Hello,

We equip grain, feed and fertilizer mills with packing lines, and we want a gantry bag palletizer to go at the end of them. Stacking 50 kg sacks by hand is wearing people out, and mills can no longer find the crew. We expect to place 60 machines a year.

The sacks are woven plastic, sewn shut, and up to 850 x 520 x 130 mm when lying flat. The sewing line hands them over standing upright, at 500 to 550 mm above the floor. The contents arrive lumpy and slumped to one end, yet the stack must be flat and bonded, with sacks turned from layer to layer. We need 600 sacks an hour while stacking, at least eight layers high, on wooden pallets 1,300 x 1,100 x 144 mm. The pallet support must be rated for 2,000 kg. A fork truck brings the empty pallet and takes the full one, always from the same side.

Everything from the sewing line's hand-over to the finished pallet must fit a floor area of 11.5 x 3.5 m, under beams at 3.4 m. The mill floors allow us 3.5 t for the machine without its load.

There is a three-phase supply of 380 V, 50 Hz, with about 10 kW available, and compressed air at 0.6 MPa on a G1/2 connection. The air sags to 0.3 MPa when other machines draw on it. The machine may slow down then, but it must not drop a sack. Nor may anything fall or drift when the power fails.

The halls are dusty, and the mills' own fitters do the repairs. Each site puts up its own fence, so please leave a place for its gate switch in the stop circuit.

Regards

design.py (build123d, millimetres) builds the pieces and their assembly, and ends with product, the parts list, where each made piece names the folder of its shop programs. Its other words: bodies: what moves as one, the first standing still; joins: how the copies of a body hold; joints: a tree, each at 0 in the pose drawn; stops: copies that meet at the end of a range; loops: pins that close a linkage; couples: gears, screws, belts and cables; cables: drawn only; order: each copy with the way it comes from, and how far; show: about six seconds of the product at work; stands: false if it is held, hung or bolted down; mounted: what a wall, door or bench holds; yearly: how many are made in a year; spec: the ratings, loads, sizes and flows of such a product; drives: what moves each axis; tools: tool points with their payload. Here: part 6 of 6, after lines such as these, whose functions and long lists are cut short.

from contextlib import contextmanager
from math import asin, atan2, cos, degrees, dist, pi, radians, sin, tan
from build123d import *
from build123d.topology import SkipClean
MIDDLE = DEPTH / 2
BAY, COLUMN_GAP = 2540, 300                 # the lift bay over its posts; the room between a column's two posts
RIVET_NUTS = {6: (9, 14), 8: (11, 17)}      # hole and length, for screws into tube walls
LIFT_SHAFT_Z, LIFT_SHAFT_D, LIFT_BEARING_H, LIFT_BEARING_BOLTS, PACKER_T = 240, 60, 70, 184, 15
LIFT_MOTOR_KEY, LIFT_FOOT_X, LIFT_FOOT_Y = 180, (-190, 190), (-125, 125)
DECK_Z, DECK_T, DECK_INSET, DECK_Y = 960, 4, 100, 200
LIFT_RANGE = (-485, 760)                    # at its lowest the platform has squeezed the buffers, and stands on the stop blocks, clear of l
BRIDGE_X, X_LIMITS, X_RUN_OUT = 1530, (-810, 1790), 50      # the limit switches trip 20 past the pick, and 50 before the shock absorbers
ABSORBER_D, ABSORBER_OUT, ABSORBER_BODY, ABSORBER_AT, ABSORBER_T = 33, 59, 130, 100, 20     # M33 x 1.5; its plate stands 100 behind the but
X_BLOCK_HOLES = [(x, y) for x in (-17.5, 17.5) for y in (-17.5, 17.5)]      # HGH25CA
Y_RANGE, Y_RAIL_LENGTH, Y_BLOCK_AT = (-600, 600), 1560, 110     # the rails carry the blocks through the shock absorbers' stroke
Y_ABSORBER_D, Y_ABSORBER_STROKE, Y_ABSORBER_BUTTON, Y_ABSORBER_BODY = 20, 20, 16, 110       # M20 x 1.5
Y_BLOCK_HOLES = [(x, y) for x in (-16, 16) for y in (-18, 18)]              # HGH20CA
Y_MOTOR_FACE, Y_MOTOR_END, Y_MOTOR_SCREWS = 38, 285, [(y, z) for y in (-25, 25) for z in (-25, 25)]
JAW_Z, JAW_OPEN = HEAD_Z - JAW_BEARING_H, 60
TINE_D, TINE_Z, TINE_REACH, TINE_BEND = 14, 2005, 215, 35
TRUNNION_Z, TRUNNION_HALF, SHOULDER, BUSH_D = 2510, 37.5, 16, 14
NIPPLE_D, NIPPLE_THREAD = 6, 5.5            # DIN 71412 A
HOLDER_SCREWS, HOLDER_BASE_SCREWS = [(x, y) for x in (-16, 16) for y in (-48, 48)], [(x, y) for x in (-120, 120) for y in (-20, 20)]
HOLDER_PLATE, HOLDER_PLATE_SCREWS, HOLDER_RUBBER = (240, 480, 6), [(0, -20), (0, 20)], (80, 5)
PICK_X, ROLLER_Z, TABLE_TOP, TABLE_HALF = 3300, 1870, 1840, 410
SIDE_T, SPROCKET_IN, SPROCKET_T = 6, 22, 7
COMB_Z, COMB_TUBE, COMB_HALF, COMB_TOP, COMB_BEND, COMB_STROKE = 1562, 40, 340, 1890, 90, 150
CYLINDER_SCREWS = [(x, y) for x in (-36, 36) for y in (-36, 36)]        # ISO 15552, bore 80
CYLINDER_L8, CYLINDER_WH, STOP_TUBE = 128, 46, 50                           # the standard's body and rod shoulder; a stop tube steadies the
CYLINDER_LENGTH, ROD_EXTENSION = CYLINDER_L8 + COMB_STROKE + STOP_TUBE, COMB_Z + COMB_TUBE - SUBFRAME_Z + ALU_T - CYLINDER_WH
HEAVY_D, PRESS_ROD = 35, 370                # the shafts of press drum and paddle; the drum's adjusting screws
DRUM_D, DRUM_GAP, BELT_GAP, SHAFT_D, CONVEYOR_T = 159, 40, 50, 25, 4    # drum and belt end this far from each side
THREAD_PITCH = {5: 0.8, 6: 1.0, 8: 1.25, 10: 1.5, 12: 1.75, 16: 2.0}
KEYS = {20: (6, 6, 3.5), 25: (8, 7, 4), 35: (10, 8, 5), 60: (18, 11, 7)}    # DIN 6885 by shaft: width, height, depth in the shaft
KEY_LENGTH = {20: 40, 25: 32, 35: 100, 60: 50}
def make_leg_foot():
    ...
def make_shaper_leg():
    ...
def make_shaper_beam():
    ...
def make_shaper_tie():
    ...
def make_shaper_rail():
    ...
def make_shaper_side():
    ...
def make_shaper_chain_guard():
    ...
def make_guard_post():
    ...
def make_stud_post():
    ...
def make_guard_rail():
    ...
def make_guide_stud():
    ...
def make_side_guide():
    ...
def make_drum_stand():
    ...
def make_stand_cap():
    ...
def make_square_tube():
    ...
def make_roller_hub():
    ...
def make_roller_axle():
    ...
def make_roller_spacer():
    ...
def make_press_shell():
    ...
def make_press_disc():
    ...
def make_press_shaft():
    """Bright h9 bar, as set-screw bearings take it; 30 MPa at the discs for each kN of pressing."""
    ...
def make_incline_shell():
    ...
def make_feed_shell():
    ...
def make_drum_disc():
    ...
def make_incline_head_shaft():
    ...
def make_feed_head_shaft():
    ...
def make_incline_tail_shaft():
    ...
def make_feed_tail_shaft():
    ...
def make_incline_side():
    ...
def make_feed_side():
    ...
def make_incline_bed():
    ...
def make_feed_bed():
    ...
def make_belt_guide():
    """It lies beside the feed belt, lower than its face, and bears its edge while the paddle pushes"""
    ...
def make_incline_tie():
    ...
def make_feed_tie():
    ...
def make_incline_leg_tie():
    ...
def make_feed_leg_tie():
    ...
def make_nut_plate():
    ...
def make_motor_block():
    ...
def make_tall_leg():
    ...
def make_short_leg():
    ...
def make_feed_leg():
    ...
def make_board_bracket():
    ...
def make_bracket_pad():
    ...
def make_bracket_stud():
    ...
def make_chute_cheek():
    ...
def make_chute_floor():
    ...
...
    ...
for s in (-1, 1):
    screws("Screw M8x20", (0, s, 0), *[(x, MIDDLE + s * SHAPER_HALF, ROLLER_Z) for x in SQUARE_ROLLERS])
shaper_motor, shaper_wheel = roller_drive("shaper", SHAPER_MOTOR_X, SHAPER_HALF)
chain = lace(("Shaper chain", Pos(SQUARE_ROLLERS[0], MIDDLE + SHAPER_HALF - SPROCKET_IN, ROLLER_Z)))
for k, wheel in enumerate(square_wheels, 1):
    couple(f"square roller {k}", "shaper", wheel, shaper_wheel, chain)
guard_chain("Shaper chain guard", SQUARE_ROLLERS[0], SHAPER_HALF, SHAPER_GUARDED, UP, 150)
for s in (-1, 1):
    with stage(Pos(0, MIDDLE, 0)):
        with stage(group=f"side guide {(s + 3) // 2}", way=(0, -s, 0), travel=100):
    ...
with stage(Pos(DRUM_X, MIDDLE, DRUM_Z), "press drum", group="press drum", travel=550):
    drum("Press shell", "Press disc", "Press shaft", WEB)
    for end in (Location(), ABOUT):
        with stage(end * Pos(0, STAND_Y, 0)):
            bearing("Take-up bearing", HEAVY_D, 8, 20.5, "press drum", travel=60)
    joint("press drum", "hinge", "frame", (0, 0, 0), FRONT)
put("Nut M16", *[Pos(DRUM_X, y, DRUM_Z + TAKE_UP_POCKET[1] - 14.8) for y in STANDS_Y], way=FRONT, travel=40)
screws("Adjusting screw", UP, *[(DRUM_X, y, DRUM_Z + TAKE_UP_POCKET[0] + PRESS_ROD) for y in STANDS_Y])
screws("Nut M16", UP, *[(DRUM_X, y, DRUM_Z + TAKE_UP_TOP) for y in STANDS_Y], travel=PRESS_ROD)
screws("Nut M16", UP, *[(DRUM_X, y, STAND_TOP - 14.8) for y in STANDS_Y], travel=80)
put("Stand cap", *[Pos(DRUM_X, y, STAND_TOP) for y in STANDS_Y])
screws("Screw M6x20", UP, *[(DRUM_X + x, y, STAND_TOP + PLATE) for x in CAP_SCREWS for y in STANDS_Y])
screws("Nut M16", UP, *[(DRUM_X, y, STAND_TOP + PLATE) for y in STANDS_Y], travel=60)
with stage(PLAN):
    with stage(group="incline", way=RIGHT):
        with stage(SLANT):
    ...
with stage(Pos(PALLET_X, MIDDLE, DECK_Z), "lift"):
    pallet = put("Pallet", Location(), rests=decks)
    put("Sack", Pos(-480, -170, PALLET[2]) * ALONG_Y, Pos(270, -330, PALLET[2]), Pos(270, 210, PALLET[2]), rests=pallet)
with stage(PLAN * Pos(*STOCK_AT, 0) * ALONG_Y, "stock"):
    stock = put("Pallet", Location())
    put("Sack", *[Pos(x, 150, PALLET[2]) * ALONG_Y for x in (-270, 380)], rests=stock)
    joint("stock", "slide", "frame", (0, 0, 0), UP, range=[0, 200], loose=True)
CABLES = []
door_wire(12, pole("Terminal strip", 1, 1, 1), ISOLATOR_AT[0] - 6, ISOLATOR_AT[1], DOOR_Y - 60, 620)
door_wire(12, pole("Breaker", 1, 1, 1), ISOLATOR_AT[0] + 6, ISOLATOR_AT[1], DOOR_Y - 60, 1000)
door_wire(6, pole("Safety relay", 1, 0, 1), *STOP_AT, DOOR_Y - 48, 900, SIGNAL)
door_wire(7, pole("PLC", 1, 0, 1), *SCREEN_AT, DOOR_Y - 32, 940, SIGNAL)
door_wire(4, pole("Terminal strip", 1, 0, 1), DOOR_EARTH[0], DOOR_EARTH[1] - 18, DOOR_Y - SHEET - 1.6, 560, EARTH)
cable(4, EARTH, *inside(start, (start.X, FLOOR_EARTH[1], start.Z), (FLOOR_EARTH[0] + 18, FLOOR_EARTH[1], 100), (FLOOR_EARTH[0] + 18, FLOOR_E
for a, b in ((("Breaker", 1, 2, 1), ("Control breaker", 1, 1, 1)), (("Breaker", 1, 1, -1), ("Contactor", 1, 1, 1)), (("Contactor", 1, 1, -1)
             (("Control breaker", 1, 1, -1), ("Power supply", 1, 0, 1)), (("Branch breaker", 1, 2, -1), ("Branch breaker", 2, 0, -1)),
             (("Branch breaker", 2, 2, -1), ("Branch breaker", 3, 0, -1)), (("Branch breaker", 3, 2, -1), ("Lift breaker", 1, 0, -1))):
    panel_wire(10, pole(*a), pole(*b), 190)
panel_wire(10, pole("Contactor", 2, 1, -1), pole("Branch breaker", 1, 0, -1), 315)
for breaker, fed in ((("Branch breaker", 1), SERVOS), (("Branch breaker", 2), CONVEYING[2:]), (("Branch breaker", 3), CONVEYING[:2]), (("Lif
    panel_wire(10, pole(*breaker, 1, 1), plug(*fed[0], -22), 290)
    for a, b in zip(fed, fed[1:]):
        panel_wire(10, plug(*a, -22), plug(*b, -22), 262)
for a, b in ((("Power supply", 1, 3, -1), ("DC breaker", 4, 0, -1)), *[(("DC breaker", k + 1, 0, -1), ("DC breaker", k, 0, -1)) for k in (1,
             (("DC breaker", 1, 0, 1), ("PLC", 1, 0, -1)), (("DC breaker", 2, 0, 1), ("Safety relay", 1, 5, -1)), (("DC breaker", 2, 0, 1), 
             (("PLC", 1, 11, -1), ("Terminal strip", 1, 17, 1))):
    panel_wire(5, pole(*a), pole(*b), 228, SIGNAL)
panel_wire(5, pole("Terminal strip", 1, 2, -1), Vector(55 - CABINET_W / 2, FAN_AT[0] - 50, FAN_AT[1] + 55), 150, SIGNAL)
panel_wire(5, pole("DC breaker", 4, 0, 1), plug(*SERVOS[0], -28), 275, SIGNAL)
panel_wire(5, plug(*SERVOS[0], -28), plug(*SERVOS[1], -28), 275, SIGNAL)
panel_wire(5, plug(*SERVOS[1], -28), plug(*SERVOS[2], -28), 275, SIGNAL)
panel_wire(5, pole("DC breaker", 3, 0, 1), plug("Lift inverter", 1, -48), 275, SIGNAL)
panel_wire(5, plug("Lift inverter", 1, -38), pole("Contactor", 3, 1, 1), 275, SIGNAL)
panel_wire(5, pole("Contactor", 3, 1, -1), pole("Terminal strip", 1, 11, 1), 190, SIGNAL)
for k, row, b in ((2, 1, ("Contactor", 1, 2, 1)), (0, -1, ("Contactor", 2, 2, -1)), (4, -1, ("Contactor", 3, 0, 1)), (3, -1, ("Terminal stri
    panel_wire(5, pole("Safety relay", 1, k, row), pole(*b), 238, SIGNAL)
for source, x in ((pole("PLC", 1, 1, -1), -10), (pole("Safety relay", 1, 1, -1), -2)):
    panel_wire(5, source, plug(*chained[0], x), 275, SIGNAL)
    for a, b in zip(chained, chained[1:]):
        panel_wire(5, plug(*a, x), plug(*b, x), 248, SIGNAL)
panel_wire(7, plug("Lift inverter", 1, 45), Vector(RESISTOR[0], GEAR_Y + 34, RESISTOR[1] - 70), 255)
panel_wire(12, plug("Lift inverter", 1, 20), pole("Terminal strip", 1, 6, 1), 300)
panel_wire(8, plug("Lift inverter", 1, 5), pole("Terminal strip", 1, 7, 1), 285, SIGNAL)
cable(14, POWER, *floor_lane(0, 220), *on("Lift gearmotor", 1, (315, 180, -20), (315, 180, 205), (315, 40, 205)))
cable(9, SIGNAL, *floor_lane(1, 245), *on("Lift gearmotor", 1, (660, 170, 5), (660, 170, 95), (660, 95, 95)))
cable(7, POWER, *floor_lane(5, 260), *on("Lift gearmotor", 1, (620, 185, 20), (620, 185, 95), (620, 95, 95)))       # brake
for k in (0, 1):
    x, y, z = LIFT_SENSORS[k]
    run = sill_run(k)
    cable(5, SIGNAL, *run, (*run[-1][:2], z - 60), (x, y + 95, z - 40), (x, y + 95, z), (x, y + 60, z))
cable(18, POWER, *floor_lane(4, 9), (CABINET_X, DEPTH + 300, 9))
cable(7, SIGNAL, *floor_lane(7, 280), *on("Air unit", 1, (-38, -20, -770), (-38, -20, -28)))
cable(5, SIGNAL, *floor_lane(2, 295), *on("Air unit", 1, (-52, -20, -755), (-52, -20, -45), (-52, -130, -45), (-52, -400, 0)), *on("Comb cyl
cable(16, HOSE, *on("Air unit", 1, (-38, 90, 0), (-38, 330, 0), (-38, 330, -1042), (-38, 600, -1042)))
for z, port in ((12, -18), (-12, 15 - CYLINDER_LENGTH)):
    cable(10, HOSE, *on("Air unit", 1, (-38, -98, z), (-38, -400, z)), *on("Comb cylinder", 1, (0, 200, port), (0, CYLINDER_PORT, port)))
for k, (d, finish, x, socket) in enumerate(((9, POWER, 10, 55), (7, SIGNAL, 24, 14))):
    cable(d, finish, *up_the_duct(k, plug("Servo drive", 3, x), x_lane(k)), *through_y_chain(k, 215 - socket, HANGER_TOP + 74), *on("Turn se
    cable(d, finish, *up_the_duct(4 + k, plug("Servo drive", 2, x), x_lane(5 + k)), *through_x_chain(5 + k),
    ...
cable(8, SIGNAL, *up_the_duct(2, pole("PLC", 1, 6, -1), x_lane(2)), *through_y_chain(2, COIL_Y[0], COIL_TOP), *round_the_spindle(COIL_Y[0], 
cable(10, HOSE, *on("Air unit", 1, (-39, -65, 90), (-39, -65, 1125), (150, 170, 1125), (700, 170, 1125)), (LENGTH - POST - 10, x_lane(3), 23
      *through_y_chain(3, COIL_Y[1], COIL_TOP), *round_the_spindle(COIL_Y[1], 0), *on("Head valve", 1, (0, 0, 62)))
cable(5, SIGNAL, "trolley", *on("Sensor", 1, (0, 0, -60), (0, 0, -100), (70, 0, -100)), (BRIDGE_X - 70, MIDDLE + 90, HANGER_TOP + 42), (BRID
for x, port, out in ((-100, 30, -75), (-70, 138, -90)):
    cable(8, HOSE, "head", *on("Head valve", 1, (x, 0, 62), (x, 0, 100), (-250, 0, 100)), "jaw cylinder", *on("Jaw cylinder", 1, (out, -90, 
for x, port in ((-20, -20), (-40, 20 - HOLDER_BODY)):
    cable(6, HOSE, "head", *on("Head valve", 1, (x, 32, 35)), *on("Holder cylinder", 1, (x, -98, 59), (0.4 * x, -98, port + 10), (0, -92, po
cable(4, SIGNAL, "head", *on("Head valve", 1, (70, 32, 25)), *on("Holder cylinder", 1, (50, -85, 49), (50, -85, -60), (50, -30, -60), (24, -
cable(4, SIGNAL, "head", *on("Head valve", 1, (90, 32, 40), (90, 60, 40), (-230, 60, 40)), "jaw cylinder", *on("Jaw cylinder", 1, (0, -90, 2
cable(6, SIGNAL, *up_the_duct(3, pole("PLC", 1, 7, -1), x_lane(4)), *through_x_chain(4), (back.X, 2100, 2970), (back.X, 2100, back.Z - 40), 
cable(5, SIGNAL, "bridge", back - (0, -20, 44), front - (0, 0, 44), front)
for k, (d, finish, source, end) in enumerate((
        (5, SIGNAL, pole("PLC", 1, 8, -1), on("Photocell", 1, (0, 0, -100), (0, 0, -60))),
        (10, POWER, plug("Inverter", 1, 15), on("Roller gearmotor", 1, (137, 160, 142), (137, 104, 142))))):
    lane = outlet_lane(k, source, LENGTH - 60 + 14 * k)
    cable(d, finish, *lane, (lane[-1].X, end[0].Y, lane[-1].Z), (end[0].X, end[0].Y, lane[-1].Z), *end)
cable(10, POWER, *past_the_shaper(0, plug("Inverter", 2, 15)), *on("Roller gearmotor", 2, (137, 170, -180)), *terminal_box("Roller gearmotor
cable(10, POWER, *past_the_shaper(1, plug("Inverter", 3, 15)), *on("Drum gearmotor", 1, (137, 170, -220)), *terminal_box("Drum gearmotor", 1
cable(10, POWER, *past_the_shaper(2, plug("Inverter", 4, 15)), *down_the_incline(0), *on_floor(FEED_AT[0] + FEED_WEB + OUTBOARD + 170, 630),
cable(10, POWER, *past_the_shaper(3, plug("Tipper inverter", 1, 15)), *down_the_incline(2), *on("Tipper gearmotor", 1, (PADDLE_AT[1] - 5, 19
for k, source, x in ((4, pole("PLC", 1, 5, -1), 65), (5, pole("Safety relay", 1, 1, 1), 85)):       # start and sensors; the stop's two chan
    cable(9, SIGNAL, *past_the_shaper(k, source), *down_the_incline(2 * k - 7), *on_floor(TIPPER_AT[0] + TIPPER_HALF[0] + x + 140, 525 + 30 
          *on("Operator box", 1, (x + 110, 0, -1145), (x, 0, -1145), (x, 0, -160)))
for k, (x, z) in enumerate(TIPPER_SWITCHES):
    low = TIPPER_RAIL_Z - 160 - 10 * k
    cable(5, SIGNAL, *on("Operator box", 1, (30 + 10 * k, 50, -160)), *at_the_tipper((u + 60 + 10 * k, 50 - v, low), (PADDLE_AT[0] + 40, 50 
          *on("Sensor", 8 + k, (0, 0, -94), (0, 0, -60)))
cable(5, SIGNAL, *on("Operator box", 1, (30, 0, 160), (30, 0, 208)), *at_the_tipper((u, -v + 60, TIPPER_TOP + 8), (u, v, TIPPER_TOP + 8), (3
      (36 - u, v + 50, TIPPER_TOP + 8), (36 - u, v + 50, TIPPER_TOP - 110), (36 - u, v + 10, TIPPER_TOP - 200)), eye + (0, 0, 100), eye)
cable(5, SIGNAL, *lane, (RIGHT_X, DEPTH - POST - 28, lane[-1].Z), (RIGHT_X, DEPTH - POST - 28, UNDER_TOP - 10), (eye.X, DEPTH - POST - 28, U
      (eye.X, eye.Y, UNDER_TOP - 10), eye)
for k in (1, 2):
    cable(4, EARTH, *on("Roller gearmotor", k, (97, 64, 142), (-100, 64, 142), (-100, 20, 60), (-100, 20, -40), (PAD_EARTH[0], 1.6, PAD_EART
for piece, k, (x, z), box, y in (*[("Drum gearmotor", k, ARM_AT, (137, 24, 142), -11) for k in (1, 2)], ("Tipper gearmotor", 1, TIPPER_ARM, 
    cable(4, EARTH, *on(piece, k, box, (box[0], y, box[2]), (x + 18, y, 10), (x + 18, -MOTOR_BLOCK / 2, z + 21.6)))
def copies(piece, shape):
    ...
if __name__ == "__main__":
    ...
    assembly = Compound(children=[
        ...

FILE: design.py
        *copies("Touch screen", make_touch_screen()),  # Touch screen
        *copies("Stop button", make_stop_button()),  # Stop button
        *copies("Isolator", make_isolator()),  # Isolator
        *copies("Lock body", make_lock_body()),  # Lock body
        *copies("Lock spindle", make_lock_spindle()),  # Lock spindle
        *copies("Panel nut", make_nut(22, 6, 27)),  # Panel nut
        *copies("Lock cam", make_lock_cam()),  # Lock cam
        *copies("Shaper beam", make_shaper_beam()),  # Shaper beam
        *copies("Shaper leg", make_shaper_leg()),  # Shaper leg
        *copies("Leg foot", make_leg_foot()),  # Leg foot
        *copies("Shaper rail", make_shaper_rail()),  # Shaper rail
        *copies("Shaper side", make_shaper_side()),  # Shaper side
        *copies("Stud post", make_stud_post()),  # Stud post
        *copies("Guard post", make_guard_post()),  # Guard post
        *copies("Guard rail", make_guard_rail()),  # Guard rail
        *copies("Drum stand", make_drum_stand()),  # Drum stand
        *copies("Shaper tie", make_shaper_tie()),  # Shaper tie
        *copies("Square tube", make_square_tube()),  # Square tube
        *copies("Roller hub", make_roller_hub()),  # Roller hub
        *copies("Roller sprocket", make_roller_sprocket()),  # Roller sprocket
        *copies("Roller axle", make_roller_axle()),  # Roller axle
        *copies("Roller bearing outer", make_roller_bearing_outer()),  # Roller bearing outer
        *copies("Roller bearing inner", make_roller_bearing_inner()),  # Roller bearing inner
        *copies("Roller spacer", make_roller_spacer()),  # Roller spacer
        *copies("Shaper chain", make_shaper_chain()),  # Shaper chain
        *copies("Shaper chain guard", make_shaper_chain_guard()),  # Shaper chain guard
        *copies("Side guide", make_side_guide()),  # Side guide
        *copies("Guide stud", make_guide_stud()),  # Guide stud
        *copies("Press shaft", make_press_shaft()),  # Press shaft
        *copies("Press disc", make_press_disc()),  # Press disc
        *copies("Press shell", make_press_shell()),  # Press shell
        *copies("Take-up bearing", make_take_up_bearing()),  # Take-up bearing
        *copies("Take-up bearing ring", make_heavy_ring()),  # Take-up bearing ring
        *copies("Set screw M8x8", make_set_screw(8, 8)),  # Set screw M8x8
        *copies("Adjusting screw", make_adjusting_screw()),  # Adjusting screw
        *copies("Stand cap", make_stand_cap()),  # Stand cap
        *copies("Incline side", make_incline_side()),  # Incline side
        *copies("Incline tie", make_incline_tie()),  # Incline tie
        *copies("Incline bed", make_incline_bed()),  # Incline bed
        *copies("Motor block", make_motor_block()),  # Motor block
        *copies("Bracket pad", make_bracket_pad()),  # Bracket pad
        *copies("Bracket stud", make_bracket_stud()),  # Bracket stud
        *copies("Board bracket", make_board_bracket()),  # Board bracket
        *copies("Tall leg", make_tall_leg()),  # Tall leg
        *copies("Incline leg tie", make_incline_leg_tie()),  # Incline leg tie
        *copies("Short leg", make_short_leg()),  # Short leg
        *copies("Nut plate", make_nut_plate()),  # Nut plate
        *copies("Incline head shaft", make_incline_head_shaft()),  # Incline head shaft
        *copies("Drum disc", make_drum_disc()),  # Drum disc
        *copies("Incline shell", make_incline_shell()),  # Incline shell
        *copies("Incline lagging", make_incline_lagging()),  # Incline lagging
        *copies("Flange bearing", make_flange_bearing()),  # Flange bearing
        *copies("Flange bearing ring", make_insert_ring()),  # Flange bearing ring
        *copies("Incline tail shaft", make_incline_tail_shaft()),  # Incline tail shaft
        *copies("Bolt M10x100", make_bolt(10, 100)),  # Bolt M10x100
        *copies("Incline belt", make_incline_belt()),  # Incline belt
        *copies("Drum gearmotor", make_drum_gearmotor()),  # Drum gearmotor
        *copies("Drum gearmotor output", make_drum_gearmotor_output()),  # Drum gearmotor output
        *copies("Chute floor", make_chute_floor()),  # Chute floor
        *copies("Chute cheek", make_chute_cheek()),  # Chute cheek
        *copies("Button screw M6x16", make_button_screw(6, 16)),  # Button screw M6x16
        *copies("Feed side", make_feed_side()),  # Feed side
        *copies("Feed tie", make_feed_tie()),  # Feed tie
        *copies("Feed bed", make_feed_bed()),  # Feed bed
        *copies("Belt guide", make_belt_guide()),  # Belt guide
        *copies("Feed board", make_feed_board()),  # Feed board
        *copies("Feed leg", make_feed_leg()),  # Feed leg
        *copies("Feed leg tie", make_feed_leg_tie()),  # Feed leg tie
        *copies("Feed head shaft", make_feed_head_shaft()),  # Feed head shaft
        *copies("Feed shell", make_feed_shell()),  # Feed shell
        *copies("Feed lagging", make_feed_lagging()),  # Feed lagging
        *copies("Feed tail shaft", make_feed_tail_shaft()),  # Feed tail shaft
        *copies("Feed belt", make_feed_belt()),  # Feed belt
        *copies("Tipper post", make_tipper_post()),  # Tipper post
        *copies("Tipper tie", make_tipper_tie()),  # Tipper tie
        *copies("Tipper rail", make_tipper_rail()),  # Tipper rail
        *copies("Tipper box post", make_tipper_box_post()),  # Tipper box post
        *copies("Tipper slide", make_tipper_slide()),  # Tipper slide
        *copies("Tipper plate", make_tipper_plate()),  # Tipper plate
        *copies("Tipper block", make_tipper_block()),  # Tipper block
        *copies("Paddle shaft", make_paddle_shaft()),  # Paddle shaft
        *copies("Paddle bearing", make_paddle_bearing()),  # Paddle bearing
        *copies("Paddle bearing ring", make_heavy_ring()),  # Paddle bearing ring
        *copies("Bolt M12x25", make_bolt(12, 25)),  # Bolt M12x25
        *copies("Paddle", make_paddle()),  # Paddle
        *copies("Screw M10x35", make_screw(10, 35)),  # Screw M10x35
        *copies("Key 10", make_key(HEAVY_D)),  # Key 10
        *copies("Tipper gearmotor", make_tipper_gearmotor()),  # Tipper gearmotor
        *copies("Tipper gearmotor output", make_tipper_gearmotor_output()),  # Tipper gearmotor output
        *copies("Vane", make_vane()),  # Vane
        *copies("Rivet nut M6", make_rivet_nut(6)),  # Rivet nut M6
        *copies("Operator box", make_operator_box()),  # Operator box
        *copies("Pallet", make_pallet()),  # Pallet
        *copies("Sack", make_sack()),  # Sack
    ])


# ======================================================================== the product

STEEL, SHEET_STEEL, ALUMINIUM, SHAFT_STEEL = "mild steel S235", "steel DC01", "aluminium 6061-T6", "steel C45"
GREY, GREEN, BEIGE, BLUE, CABINET_GREY = "#c3c7c9 paint", "#22ad33 paint", "#a9a599 paint", "#38485a paint", "#b2bfc7 paint"


def made(material, finish, *names):
    return {name: {"folder": name.lower().replace(" ", "_"), "material": material, "finish": finish} for name in names}


def bought(what, material, finish, **parts):
    """The parts of one catalogue item, each with its grams or None."""
    return {name.replace("_", " "): {"bought": what, "material": material, "finish": finish, **({"grams": grams} if grams else {})} for name, grams in parts.items()}


def thread(d, start, end, male=False, pitch=None):
    return {"male": male, "d": d, "pitch": pitch or THREAD_PITCH[d], "from": list(start), "to": list(end)}


def set_thread(d, bore, outside, y):
    return [thread(d, (0, y, outside / 2), (0, y, bore / 2))]


STANDARDS = {"Screw": "ISO4762", "Bolt": "ISO4017", "Button screw": "ISO7380", "Set screw": "ISO4026", "Nut": "ISO4032", "Nylon nut": "ISO10511", "Washer": "ISO7089"}
PIECES = {
    **made(STEEL, GREY, "Foot", "Left post", "Middle post", "Right post", "Inner post", "Sill", "Low rail", "Top beam", "Cross tie", "Side post", "Panel post",
           "Long bearer", "Short bearer", "Gearbox pad", "Reducer pad", "X chain tray", "Switch tab", "Bearing pad", "Packer", "Sprocket plate", "Axle plate", "Jack tab", "Stop block",
           "Absorber plate", "Limit tab", "X datum pad", "Pallet guide", "Tipper block", "Vane",
           "Cover tab", "Cover lug", "Chain guide", "X rail pad", "X idler pad", "Post cap", "Table beam", "Motor pad", "Switch flag", "Table hanger", "Subframe rail", "Table side",
           "Subframe tie", "Cylinder plate", "End stop", "Platform beam", "Platform joist", "Chain arm", "Anchor spacer", "Guide plate", "Comb rail", "Comb tie",
           "Comb spine", "Comb bar", "Fork base", "Fork cheek", "Fork lug", "End plate", "Bridge beam", "Bridge tie", "Y idler pad", "Motor plate", "Y rail pad", "X chain shelf",
           "Y absorber plate", "Y chain shelf", "Shaper beam", "Table chain guard", "Shaper chain guard", "Shaper tie", "Shaper leg", "Leg foot", "Shaper rail", "Shaper side", "Guard post", "Stud post", "Guard rail",
           "Drum stand", "Stand cap", "Guide stud", "Side guide", "Tall leg", "Short leg", "Incline leg tie", "Feed leg tie", "Feed leg", "Incline tie", "Feed tie", "Nut plate", "Motor block",
           "Tipper post", "Tipper box post", "Tipper tie", "Tipper rail", "Tipper plate"),
    **made(STEEL, "#e4e6e6 paint", "Switch plate", "Face plate", "Belt seat"),
    **made(STEEL, BEIGE, "Side panel", "Y chain tray", "Tray end", "Incline side", "Incline bed", "Feed side", "Feed bed", "Feed board", "Belt guide", "Board bracket", "Bracket pad", "Bracket stud", "Paddle", "Tipper slide"),
    **made(STEEL, "#8f897d paint", "Deck plate"),
    **made(STEEL, BLUE, "Press shell", "Press disc", "Chute cheek", "Chute floor"),
    **made(STEEL, "#35353a paint", "Cable duct", "Incline shell", "Feed shell", "Drum disc"),
    **made(STEEL, "zinc steel", "Square tube", "Roller hub", "Roller spacer", "Jaw lever", "Jaw arm", "Finger bar", "Jaw crank", "Jaw link", "Cylinder cheek", "Clamp lid", "Home dog", "Lock cam", "Axle washer"),
    **made("structural steel S355", "zinc steel", "Jaw shaft", "Tine"),
    **made(STEEL, "steel", "Press shaft", "Incline head shaft", "Incline tail shaft", "Feed head shaft", "Feed tail shaft"),
    **made(SHAFT_STEEL, "steel", "Lift shaft", "Cross shaft", "Paddle shaft", "Roller axle", "Sprocket axle", "Spindle housing"),
    **made("alloy steel 42CrMo4", "steel", "Spindle"),      # quenched and tempered
    **made("phosphor bronze", "bronze", "Steady half"),
    **made("hardened shaft steel", "chrome", "Guide rod"),
    **made(ALUMINIUM, "aluminium", "Trolley plate", "Hanger plate", "Pillar", "Head plate", "Gripper plate", "Holder base", "Holder plate", "Belt clamp"),
    **made(SHEET_STEEL, GREEN, "Column cover", "Low cover"),
    **made(SHEET_STEEL, CABINET_GREY, "Cabinet floor", "Cabinet end", "Cabinet fan side", "Cabinet cable side", "Cabinet strip", "Mounting plate", "Back panel", "Door"),

    **{name: {"bought": STANDARDS[name.rpartition(" ")[0]] + " " + name.rpartition(" ")[2]} for name in PLACES if name.rpartition(" M")[0] in STANDARDS},
    "Rod nut": {"bought": "ISO10511 M20x1.5"},
    "Y absorber nut": {"bought": "ISO4035 M20x1.5"},
    "Clinch nut": {"bought": "CLINCH M5"},
    "Clinch nut M6": {"bought": "CLINCH M6"},
    "Earth stud": {"bought": "STUD M6x16"},
    "Dowel": {"bought": "ISO2338 8x40"},
    "Adjusting screw": {"bought": f"ROD M16x{PRESS_ROD}"},
    "Roller bearing outer": {"bought": "BEARING 6202"},
    "Roller bearing inner": {"bought": "BEARING 6202"},
    **{f"Key {w}": {"bought": f"parallel key DIN 6885 A {w} x {h} x {KEY_LENGTH[d]}", "material": SHAFT_STEEL, "finish": "steel"} for d, (w, h, _) in KEYS.items()},
    **bought(f"parallel key DIN 6885 A 18 x 11 x {LIFT_MOTOR_KEY}", SHAFT_STEEL, "steel", Gearmotor_key=None),
    **{f"Rivet nut M{d}": {"bought": f"blind rivet nut M{d}, knurled, small head", "material": STEEL, "finish": "zinc steel",
                           "threads": [thread(d, (0, 0, -length / 2), (0, 0, -length))]} for d, (_, length) in RIVET_NUTS.items()},
    **bought("plain bush 12 x 14 x 15, PTFE-lined", "phosphor bronze", "bronze", Plain_bush=None),
    **bought("door seal 8 x 27, self-adhesive soft foam", "foam", "black rubber", Door_seal=None),
    **bought("shoulder screw ISO 7379 12 x 16, M10", "alloy steel 42CrMo4", "blackened steel", Shoulder_screw=None),
    **bought("self-locking bearing nut KMK 6, M30 x 1.5", SHAFT_STEEL, "blackened steel", Lock_nut=None),
    **bought("eye bolt DIN 580 M10", STEEL, "zinc steel", Eye_bolt=None),
    **bought("grease nipple DIN 71412 A M6", STEEL, "zinc steel", Grease_nipple=None),
    **bought("sensor lock nut M12 x 1", "brass C360", "chrome", Sensor_nut=None),
    **bought("panel nut M22 x 1.5", "brass C360", "zinc steel", Panel_nut=None),
    **bought("rubber buffer 30 x 30 with M8 stud", "rubber", "black rubber", Buffer=35),
    **bought("hydraulic shock absorber M33 x 1.5, stroke 50, 310 J", SHAFT_STEEL, "blackened steel", Shock_absorber=550),
    **bought("hydraulic shock absorber M20 x 1.5, stroke 20, 60 J", SHAFT_STEEL, "blackened steel", Y_shock_absorber=220),
    **bought("slotted lock nut M33 x 1.5", SHAFT_STEEL, "blackened steel", Absorber_nut=None),
    **bought("slotted alignment shims 56 x 56 for M16, a pack of about 2", "stainless steel 304", "steel", Shim=None),
    **bought("self-adhesive grip strip 80 x 5, 440 long", "rubber NR", "black rubber", Holder_rubber=None),
    **bought("drum lagging sheet 5 thick, 620 wide, cold-bonded", "rubber NR", "black rubber", Incline_lagging=None),
    **bought("drum lagging sheet 5 thick, 420 wide, cold-bonded", "rubber NR", "black rubber", Feed_lagging=None),
    **bought("flange bearing FYTB 35 TF", "cast iron", "#3d5a78 paint", Paddle_bearing=None),
    **bought("flange bearing FYTB 35 TF", "bearing steel 100Cr6", "steel", Paddle_bearing_ring=None),
    **bought("pillow block bearing UCP212", "cast iron", "#3d5a78 paint", Lift_bearing=3900),
    **bought("pillow block bearing UCP212", "bearing steel 100Cr6", "steel", Lift_bearing_ring=None),
    **bought("pillow block bearing UCPH205", "cast iron", "#8e9496 paint", Cross_bearing=1000),
    **bought("pillow block bearing UCPH205", "bearing steel 100Cr6", "steel", Cross_bearing_ring=None),
    **bought("pillow block bearing KP005", "zinc", "zinc steel", Jaw_bearing=None),
    **bought("pillow block bearing KP005", "bearing steel 100Cr6", "steel", Jaw_bearing_ring=None),
    **bought("flange bearing FYTB 25 TF", "cast iron", "#3d5a78 paint", Flange_bearing=None),
    **bought("flange bearing FYTB 25 TF", "bearing steel 100Cr6", "steel", Flange_bearing_ring=None),
    "Take-up bearing": {"bought": "take-up bearing UCT207", "material": "cast iron", "finish": "#3d5a78 paint"},
    "Take-up bearing ring": {"bought": "take-up bearing UCT207", "material": "bearing steel 100Cr6", "finish": "steel"},
    **bought("tapered roller bearing 32006", "bearing steel 100Cr6", "steel", Bearing_cup=None, Bearing_cone=None),
    **bought("shaft seal 40 x 55 x 7", "rubber NBR", "black rubber", Shaft_seal=None),
    **bought("flanged cam roller 52 on an eccentric M16 stud (3 of setting), sealed needle bearing", "bearing steel 100Cr6", "steel", Guide_roller=None, Guide_roller_stud=None),
    **bought("flanged linear ball bushing LMK25", "bearing steel 100Cr6", "steel", Linear_bush=None),
    **bought("linear guide HGR25 x 3120 with HGH25CA blocks", "bearing steel 100Cr6", "steel", X_rail=None, X_block=None),
    **bought(f"linear guide HGR20 x {Y_RAIL_LENGTH} with HGH20CA blocks", "bearing steel 100Cr6", "steel", Y_rail=None, Y_block=None),
    **bought("timing pulley 48-8M-30, bore 25", ALUMINIUM, "aluminium", X_pulley=None),
    **bought("timing pulley 30-8M-30, bore 20", ALUMINIUM, "aluminium", Y_pulley=None),
    **bought("idler pulley 48-8M-30 on ball bearings", ALUMINIUM, "aluminium", X_idler=None, X_idler_bush=None),
    **bought("idler pulley 30-8M-30 on ball bearings", ALUMINIUM, "aluminium", Y_idler=None, Y_idler_bush=None),
    **bought("timing belt 8M-30, PU with steel cords, from the roll", "TPU", "#77787a plastic", X_belt=1350),
    **bought("timing belt 8M-30, PU with steel cords, 4480 long", "TPU", "#77787a plastic", Y_belt=750),
    **bought("rough-top conveyor belt 600 x 8275, with a laced joint", "rubber", "#1b2220 rubber", Incline_belt=None),
    **bought("smooth PU conveyor belt 400 x 5505, with a laced joint", "TPU", "#1b2220 rubber", Feed_belt=None),
    **bought("sprocket 20B, 15 teeth, bore 60", SHAFT_STEEL, "blackened steel", Lift_sprocket=None),
    **bought("idler sprocket 20B, 15 teeth, on ball bearings, bore 30", SHAFT_STEEL, "blackened steel", Top_sprocket=None, Top_sprocket_bush=None),
    **bought("weld-on plate wheel 08B, 14 teeth", STEEL, "zinc steel", Roller_sprocket=None),
    **bought("sprocket 08B, 14 teeth, bore 25", SHAFT_STEEL, "blackened steel", Motor_sprocket=None),
    **bought("roller chain 20B-1, 148 links, with a straight attachment link", "alloy steel 42CrMo4", "steel", Lift_chain=17400, Attachment_link=None),
    **bought("roller chain 20B-1, 147 links, one of them cranked", "alloy steel 42CrMo4", "steel", Link_chain=17200),
    **bought("roller chain 08B-1, 222 links", "alloy steel 42CrMo4", "blackened steel", Table_chain=1950),
    **bought("roller chain 08B-1, 182 links", "alloy steel 42CrMo4", "blackened steel", Shaper_chain=1600),
    **bought("conveyor roller 60 x 808 with 08B sprocket, on sealed ball bearings", STEEL, "zinc steel", Table_roller=None, Table_roller_axle=None),
    **bought("drag chain 25 x 88, R175, 2000 long", "PA6-GF30", "black plastic", X_drag_chain=None, X_drag_loop=None),
    **bought("drag chain 25 x 88, R150, 1200 long", "PA6-GF30", "black plastic", Y_drag_chain=None, Y_drag_loop=None),
    **bought("bevel geared motor 380 V 3 kW, 145:1, with spring-applied brake and encoder", "cast iron", "#3f4b5c paint", Lift_gearmotor=112000, Lift_gearmotor_output=5000),
    **bought("servo motor 1.5 kW with encoder, spring-applied brake and 10:1 right-angle reducer", ALUMINIUM, "#26282b paint", X_servo=15400, X_servo_output=750),
    **bought("servo motor 0.75 kW with encoder, spring-applied brake and 10:1 planetary reducer", ALUMINIUM, "#26282b paint", Y_servo=5800, Y_servo_output=270),
    **bought("servo motor 0.4 kW with encoder, spring-applied brake and 100:1 right-angle reducer", ALUMINIUM, "#26282b paint", Turn_servo=4400, Turn_servo_output=300),
    **bought("worm geared motor 380 V 0.75 kW, 10:1, solid shaft", ALUMINIUM, "#3f5c4c paint", Roller_gearmotor=15500, Roller_gearmotor_output=850),
    **bought("worm geared motor 380 V 0.75 kW, 25:1, hollow shaft, with backstop", ALUMINIUM, "#3f5c4c paint", Drum_gearmotor=15500, Drum_gearmotor_output=750),
    **bought("worm geared motor 380 V 1.5 kW, 50:1, hollow shaft, with spring-applied brake", ALUMINIUM, "#3f5c4c paint", Tipper_gearmotor=31000, Tipper_gearmotor_output=1200),
    **bought("air cylinder 63 x 80 with adjustable air cushions at both ends, trunnion threads, reed switches and pilot check valves", ALUMINIUM, "aluminium", Jaw_cylinder=1400, Jaw_cylinder_rod=450),
    **bought(f"air cylinder ISO 15552 80 x {COMB_STROKE}, with a {STOP_TUBE} stop tube and its rod extended by {ROD_EXTENSION}, cushioned, with throttles, pilot check valves and reed switches",
             ALUMINIUM, "aluminium", Comb_cylinder=3100, Comb_cylinder_rod=1800),
    **bought("guided air cylinder 32 x 125 with reed switches and pilot check valves", ALUMINIUM, "aluminium", Holder_cylinder=2000, Holder_cylinder_rod=1700),
    **bought("valve bank, two 5/2 solenoid valves 24 V 3 W with throttles and terminal box", ALUMINIUM, "#26282b paint", Head_valve=1600),
    **bought("air service unit G1/2 with 24 V dump valve and 5/3 solenoid valve that vents both lines without current", ALUMINIUM, "#55595e paint", Air_unit=2100),
    **bought("inductive sensor M12, 24 V, 4 mm on all metals", "brass C360", "chrome", Sensor=30),
    **bought("laser photocell M12, 24 V, background suppression to 800 mm", "brass C360", "chrome", Photocell=30),
    **bought("servo drive 380 V 1.5 kW with quick stop, safe torque off, braking resistor and brake output", "PC-ABS V0", "#2c2f33 plastic", Servo_drive=1700),
    **bought("inverter 380 V 0.75 kW", "PC-ABS V0", "#3a4048 plastic", Inverter=1200),
    **bought("inverter 380 V 1.5 kW with brake output", "PC-ABS V0", "#3a4048 plastic", Tipper_inverter=1300),
    **bought("inverter 380 V 4 kW with safe torque off, brake output, heat sink and fan", "PC-ABS V0", "#3a4048 plastic", Lift_inverter=3000),
    **bought("braking resistor 100 ohm 500 W", ALUMINIUM, "aluminium", Braking_resistor=700),
    **bought("top-hat rail 35 x 7.5", "galvanised steel DX51D", "zinc steel", DIN_rail=None),
    **bought("circuit breaker 3-pole C20, with rail clip", "PBT-GF30 V0", "white plastic", Breaker=350),
    **bought("circuit breaker 3-pole C6, with rail clip", "PBT-GF30 V0", "white plastic", Control_breaker=350),
    **bought("circuit breaker 3-pole C10, with rail clip", "PBT-GF30 V0", "white plastic", Branch_breaker=350),
    **bought("circuit breaker 3-pole C16, with rail clip", "PBT-GF30 V0", "white plastic", Lift_breaker=350),
    **bought("circuit breaker 1-pole Z2 for direct current, with rail clip", "PBT-GF30 V0", "white plastic", DC_breaker=120),
    **bought("contactor 3-pole 25 A, coil 24 V, with rail clip", "PBT-GF30 V0", "#55595e plastic", Contactor=400),
    **bought("safety relay 24 V, two channels and reset, three instant and three delayed contacts, with rail clip", "PBT-GF30 V0", "yellow plastic", Safety_relay=350),
    **bought("power supply 380 V to 24 V 10 A, with rail clip", ALUMINIUM, "aluminium", Power_supply=950),
    **bought("PLC 24 V, 36 inputs, 24 outputs, with rail clip", "PC-ABS V0", "#55595e plastic", PLC=800),
    **bought("terminal strip, 60 ways with earth terminals, with rail clip", "PA6 V0", "#9aa0a3 plastic", Terminal_strip=1100),
    **bought("slotted wire duct 40 x 60", "PVC", "#9aa0a3 plastic", Wire_duct=None),
    **bought("filter fan 24 V 5 W", "ABS V0", "#9aa0a3 plastic", Filter_fan=450),
    **bought("cable gland plate for an 80 hole, 9 gripping grommets", "rubber", "black rubber", Floor_grommet=None),
    **bought("cable gland plate for an 80 hole, 20 gripping grommets", "rubber", "black rubber", Side_grommet=None),
    **bought("earth lug M6 with its serrated lock washer", "copper", "zinc steel", Earth_lug=None),
    **bought("outlet filter", "ABS V0", "#9aa0a3 plastic", Outlet_filter=180),
    **bought("touch screen 7 inch, 24 V 8 W", "PC-ABS V0", "black plastic", Touch_screen=650),
    **bought("emergency stop switch 22 mm, two contacts", "PA6 V0", "red plastic", Stop_button=60),
    **bought("isolator switch 380 V 32 A", "PA6 V0", "red plastic", Isolator=110),
    **bought("push-button station 24 V with a two-channel emergency stop, start, reset and sensor terminals, in a steel box", STEEL, "#9fb0c4 paint", Operator_box=4500),
    **bought("weld-on hinge 100, the half with the pin", STEEL, CABINET_GREY, Hinge_pin=None),
    **bought("weld-on hinge 100, the half with the bore", STEEL, CABINET_GREY, Hinge_barrel=None),
    **bought("quarter-turn lock with detent, for a double-bit key", "zinc", "black paint", Lock_body=None, Lock_spindle=None),
    "Pallet": {"bought": "wooden pallet 1300 x 1100", "material": "pine", "finish": "pine", "prop": True},
    "Sack": {"bought": "filled sack 850 x 520", "material": "PP", "finish": "#e3e6f0 plastic", "grams": 50000, "prop": True},
}

for name, threads in {
    "Shoulder screw": [thread(10, (0, 0, 0), (0, 0, -16), True)],
    "Lock nut": [thread(30, (0, 0, 9), (0, 0, 0), pitch=1.5)],
    "Eye bolt": [thread(10, (0, 0, 0), (0, 0, -17), True)],
    "Sensor nut": [thread(12, (0, 0, 0), (0, 0, 4), pitch=1)],
    "Panel nut": [thread(22, (0, 0, 0), (0, 0, 6), pitch=1.5)],
    "Buffer": [thread(8, (0, 0, 0), (0, 0, -20), True)],
    **{kind: [thread(12, (0, 0, 0), (0, 0, -60), True, 1)] for kind in ("Sensor", "Photocell")},
    "Air unit": [thread(20.96, (-38, 98, 0), (-38, 80, 0), pitch=1.814)],      # G1/2
    "Stop button": [thread(22, (0, 0, 0), (0, 0, -16), True, 1.5)],
    "Isolator": [thread(22, (0, 0, 0), (0, 0, -16), True, 1.5)],
    "Lock body": [thread(22, (0, 0, 0), (0, 0, -18), True, 1.5)],
    "Lock spindle": [thread(5, (0, 0, -27.1), (0, 0, -16.2))],
    "Guide roller stud": [thread(16, (0, 0, -10), (0, 0, -30), True)],
    "Comb cylinder rod": [thread(20, (0, 0, 0), (0, 0, 40), True, 1.5)],
    "Comb cylinder": [thread(10, (x, y, 0), (x, y, -18)) for x, y in CYLINDER_SCREWS],
    "Jaw cylinder": [thread(10, (0, s * TRUNNION_HALF, 0), (0, s * (TRUNNION_HALF - 19), 0)) for s in (-1, 1)],
    "X block": [thread(6, (x, y, 40), (x, y, 32)) for x, y in X_BLOCK_HOLES],
    "Y block": [thread(5, (y, x, 30), (y, x, 24)) for x, y in Y_BLOCK_HOLES],
    "Y servo": [thread(6, (x, 0, z), (x, 14, z)) for x, z in Y_MOTOR_SCREWS],
    "Table roller axle": [thread(8, (0, s * (TABLE_HALF - SIDE_T), 0), (0, s * (TABLE_HALF - SIDE_T - 18), 0)) for s in (-1, 1)],
    "Shock absorber": [thread(ABSORBER_D, (0, 0, -ABSORBER_OUT), (0, 0, -ABSORBER_OUT - ABSORBER_BODY), True, 1.5)],
    "Absorber nut": [thread(ABSORBER_D, (0, 0, 0), (0, 0, 7), pitch=1.5)],
    "Y shock absorber": [thread(Y_ABSORBER_D, *[(0, 0, -Y_ABSORBER_BUTTON - Y_ABSORBER_STROKE - z) for z in (0, Y_ABSORBER_BODY)], True, 1.5)],
    "Grease nipple": [thread(NIPPLE_D, (0, 0, 0), (0, 0, -NIPPLE_THREAD), True)],
    "Holder cylinder": [thread(8, (x, y, 0), (x, y, -20)) for x, y in HOLDER_SCREWS],
    "Holder cylinder rod": [thread(8, (x, y, 0), (x, y, 12)) for x, y in HOLDER_PLATE_SCREWS],
    "Lift bearing ring": set_thread(10, LIFT_SHAFT_D, 82, 33.5),
    "Jaw bearing ring": set_thread(6, SHAFT_D, 38, 13.5),
    **{kind + " bearing ring": set_thread(6, SHAFT_D, 38, 17.5) for kind in ("Cross", "Flange")},
    **{kind + " bearing ring": set_thread(8, HEAVY_D, 50, 20.5) for kind in ("Paddle", "Take-up")},
    "Lift sprocket": set_thread(10, LIFT_SHAFT_D, 92, 31),
    "Motor sprocket": set_thread(6, SHAFT_D, 42, 14),
    "X pulley": set_thread(6, SHAFT_D, 51, 26),
    "Y pulley": set_thread(6, 20, 46, 26),
    "Lift gearmotor output": set_thread(10, LIFT_SHAFT_D, 85, 120),
    "X servo output": set_thread(6, SHAFT_D, 40, 66),
    "Turn servo output": set_thread(6, 20, 32, 78),
    "Drum gearmotor output": set_thread(6, SHAFT_D, 40, 126),
    "Tipper gearmotor output": set_thread(8, HEAVY_D, 50, 147),
}.items():
    PIECES[name]["threads"] = threads

product = {
    "name": "Gantry bag palletizer",
    "yearly": 60,
    "pieces": PIECES,
    "bodies": BODIES,
    "joins": JOINS,
    "joints": JOINTS,
    "loops": LOOPS,
    "couples": COUPLES,
    "stops": [{"joint": "lift", "at": LIFT_RANGE[0], "between": ["Guide plate-1", "Stop block-1"]},
              {"joint": "lift", "at": LIFT_RANGE[1], "between": [guide_rollers[1], lift_buffers[1][0]]},
              {"joint": "tipper", "at": 0, "between": [paddle[0], tipper_buffers[0]]}],
    "drives": [
        {"joint": "bridge", "by": x_motor, "rated": 730, "peak": 2200, "speed": 1500, "brake": True},       # 4.8 N m x 10 x 0.94 on a 61 mm radius
        {"joint": "trolley", "by": y_motor, "rated": 590, "peak": 1770, "speed": 1000, "brake": True},      # 2.4 N m x 10 x 0.94 on 38 mm
        {"joint": "head", "by": turn_motor, "rated": 100, "peak": 160, "speed": 180, "brake": True},        # 1.27 N m x 100 x 0.8, the peak limited in the drive; 7 kg m2 are 13 times the rotor's
        {"joint": "left jaw", "by": jaw_cylinder, "rated": 100, "peak": 125, "speed": 200},  # 63 mm bore at 0.6 MPa on an 80 mm lever, for both jaws
        {"joint": "holder", "by": holder_cylinder, "rated": 380, "peak": 480, "speed": 400},  # 32 mm bore; with its rubber it holds a sack at 7 m/s2
        {"joint": "comb", "by": comb_cylinder, "rated": 2400, "peak": 3000, "speed": 500},      # 80 mm bore at 0.6 MPa
        {"joint": "lift", "by": lift_motor, "rated": 33000, "peak": 49000, "speed": 78, "brake": True},     # 20 N m x 145 x 0.88 on 76 mm; inverters give 150%
        {"joint": "table", "by": table_motor, "rated": 43, "peak": 64, "speed": 840},       # 5.1 N m x 10 x 0.85
        {"joint": "shaper", "by": shaper_motor, "rated": 43, "peak": 64, "speed": 840},
        {"joint": "incline", "by": incline_motor, "rated": 95, "peak": 140, "speed": 330},  # 5.1 N m x 25 x 0.75; two sacks ask 70
        {"joint": "feed", "by": feed_motor, "rated": 95, "peak": 140, "speed": 330},
        {"joint": "tipper", "by": tipper_motor, "rated": 365, "peak": 540, "speed": 160, "brake": True},     # 10.2 N m x 50 x 0.72: 570 N at the tip, where a sack drags by 350 at most
    ],
    "tools": [{"on": "Gripper plate-1", "at": [BRIDGE_X, MIDDLE, TINE_Z + 75], "payload_kg": 50},
              {"on": decks[0], "at": [BAY / 2, MIDDLE, DECK_Z], "payload_kg": 2000}],
    "cables": CABLES,
    "order": ORDER,
    "mounted": [f"{foot}-{k + 1}" for foot in ("Foot", "Leg foot") for k in range(len(PLACES[foot]))],
    "stands": False,        # each foot is anchored to the floor; the anchors come with the site
    "show": [
        {"move": {"bridge": PICK_X - BRIDGE_X, "head": 90, "left jaw": JAW_OPEN, "lift": 560, "tipper": 45, "feed": 300, "incline": 400, "shaper": 900, "table": 900}, "seconds": 2},
        {"move": {"comb": COMB_STROKE, "tipper": 0}, "seconds": 0.4},
        {"move": {"left jaw": 0}, "seconds": 0.4},
        {"move": {"comb": 0, "holder": 85}, "seconds": 0.4},
        {"move": {"bridge": -300, "trolley": 400, "head": 0, "feed": 600, "incline": 800, "shaper": 1800, "table": 1800}, "seconds": 1.8},
        {"move": {"left jaw": JAW_OPEN}, "seconds": 0.4},
        {"move": {"bridge": 0, "trolley": 0, "left jaw": 0, "holder": 0, "lift": 0}, "seconds": 1.4},
    ],
    "spec": {"grams": 2700000 + 5 * 50000 + 2 * 22000,
             "volts": 380, "watts": 10000, "mates": [["Air unit-1", "G1/2"]]},
}
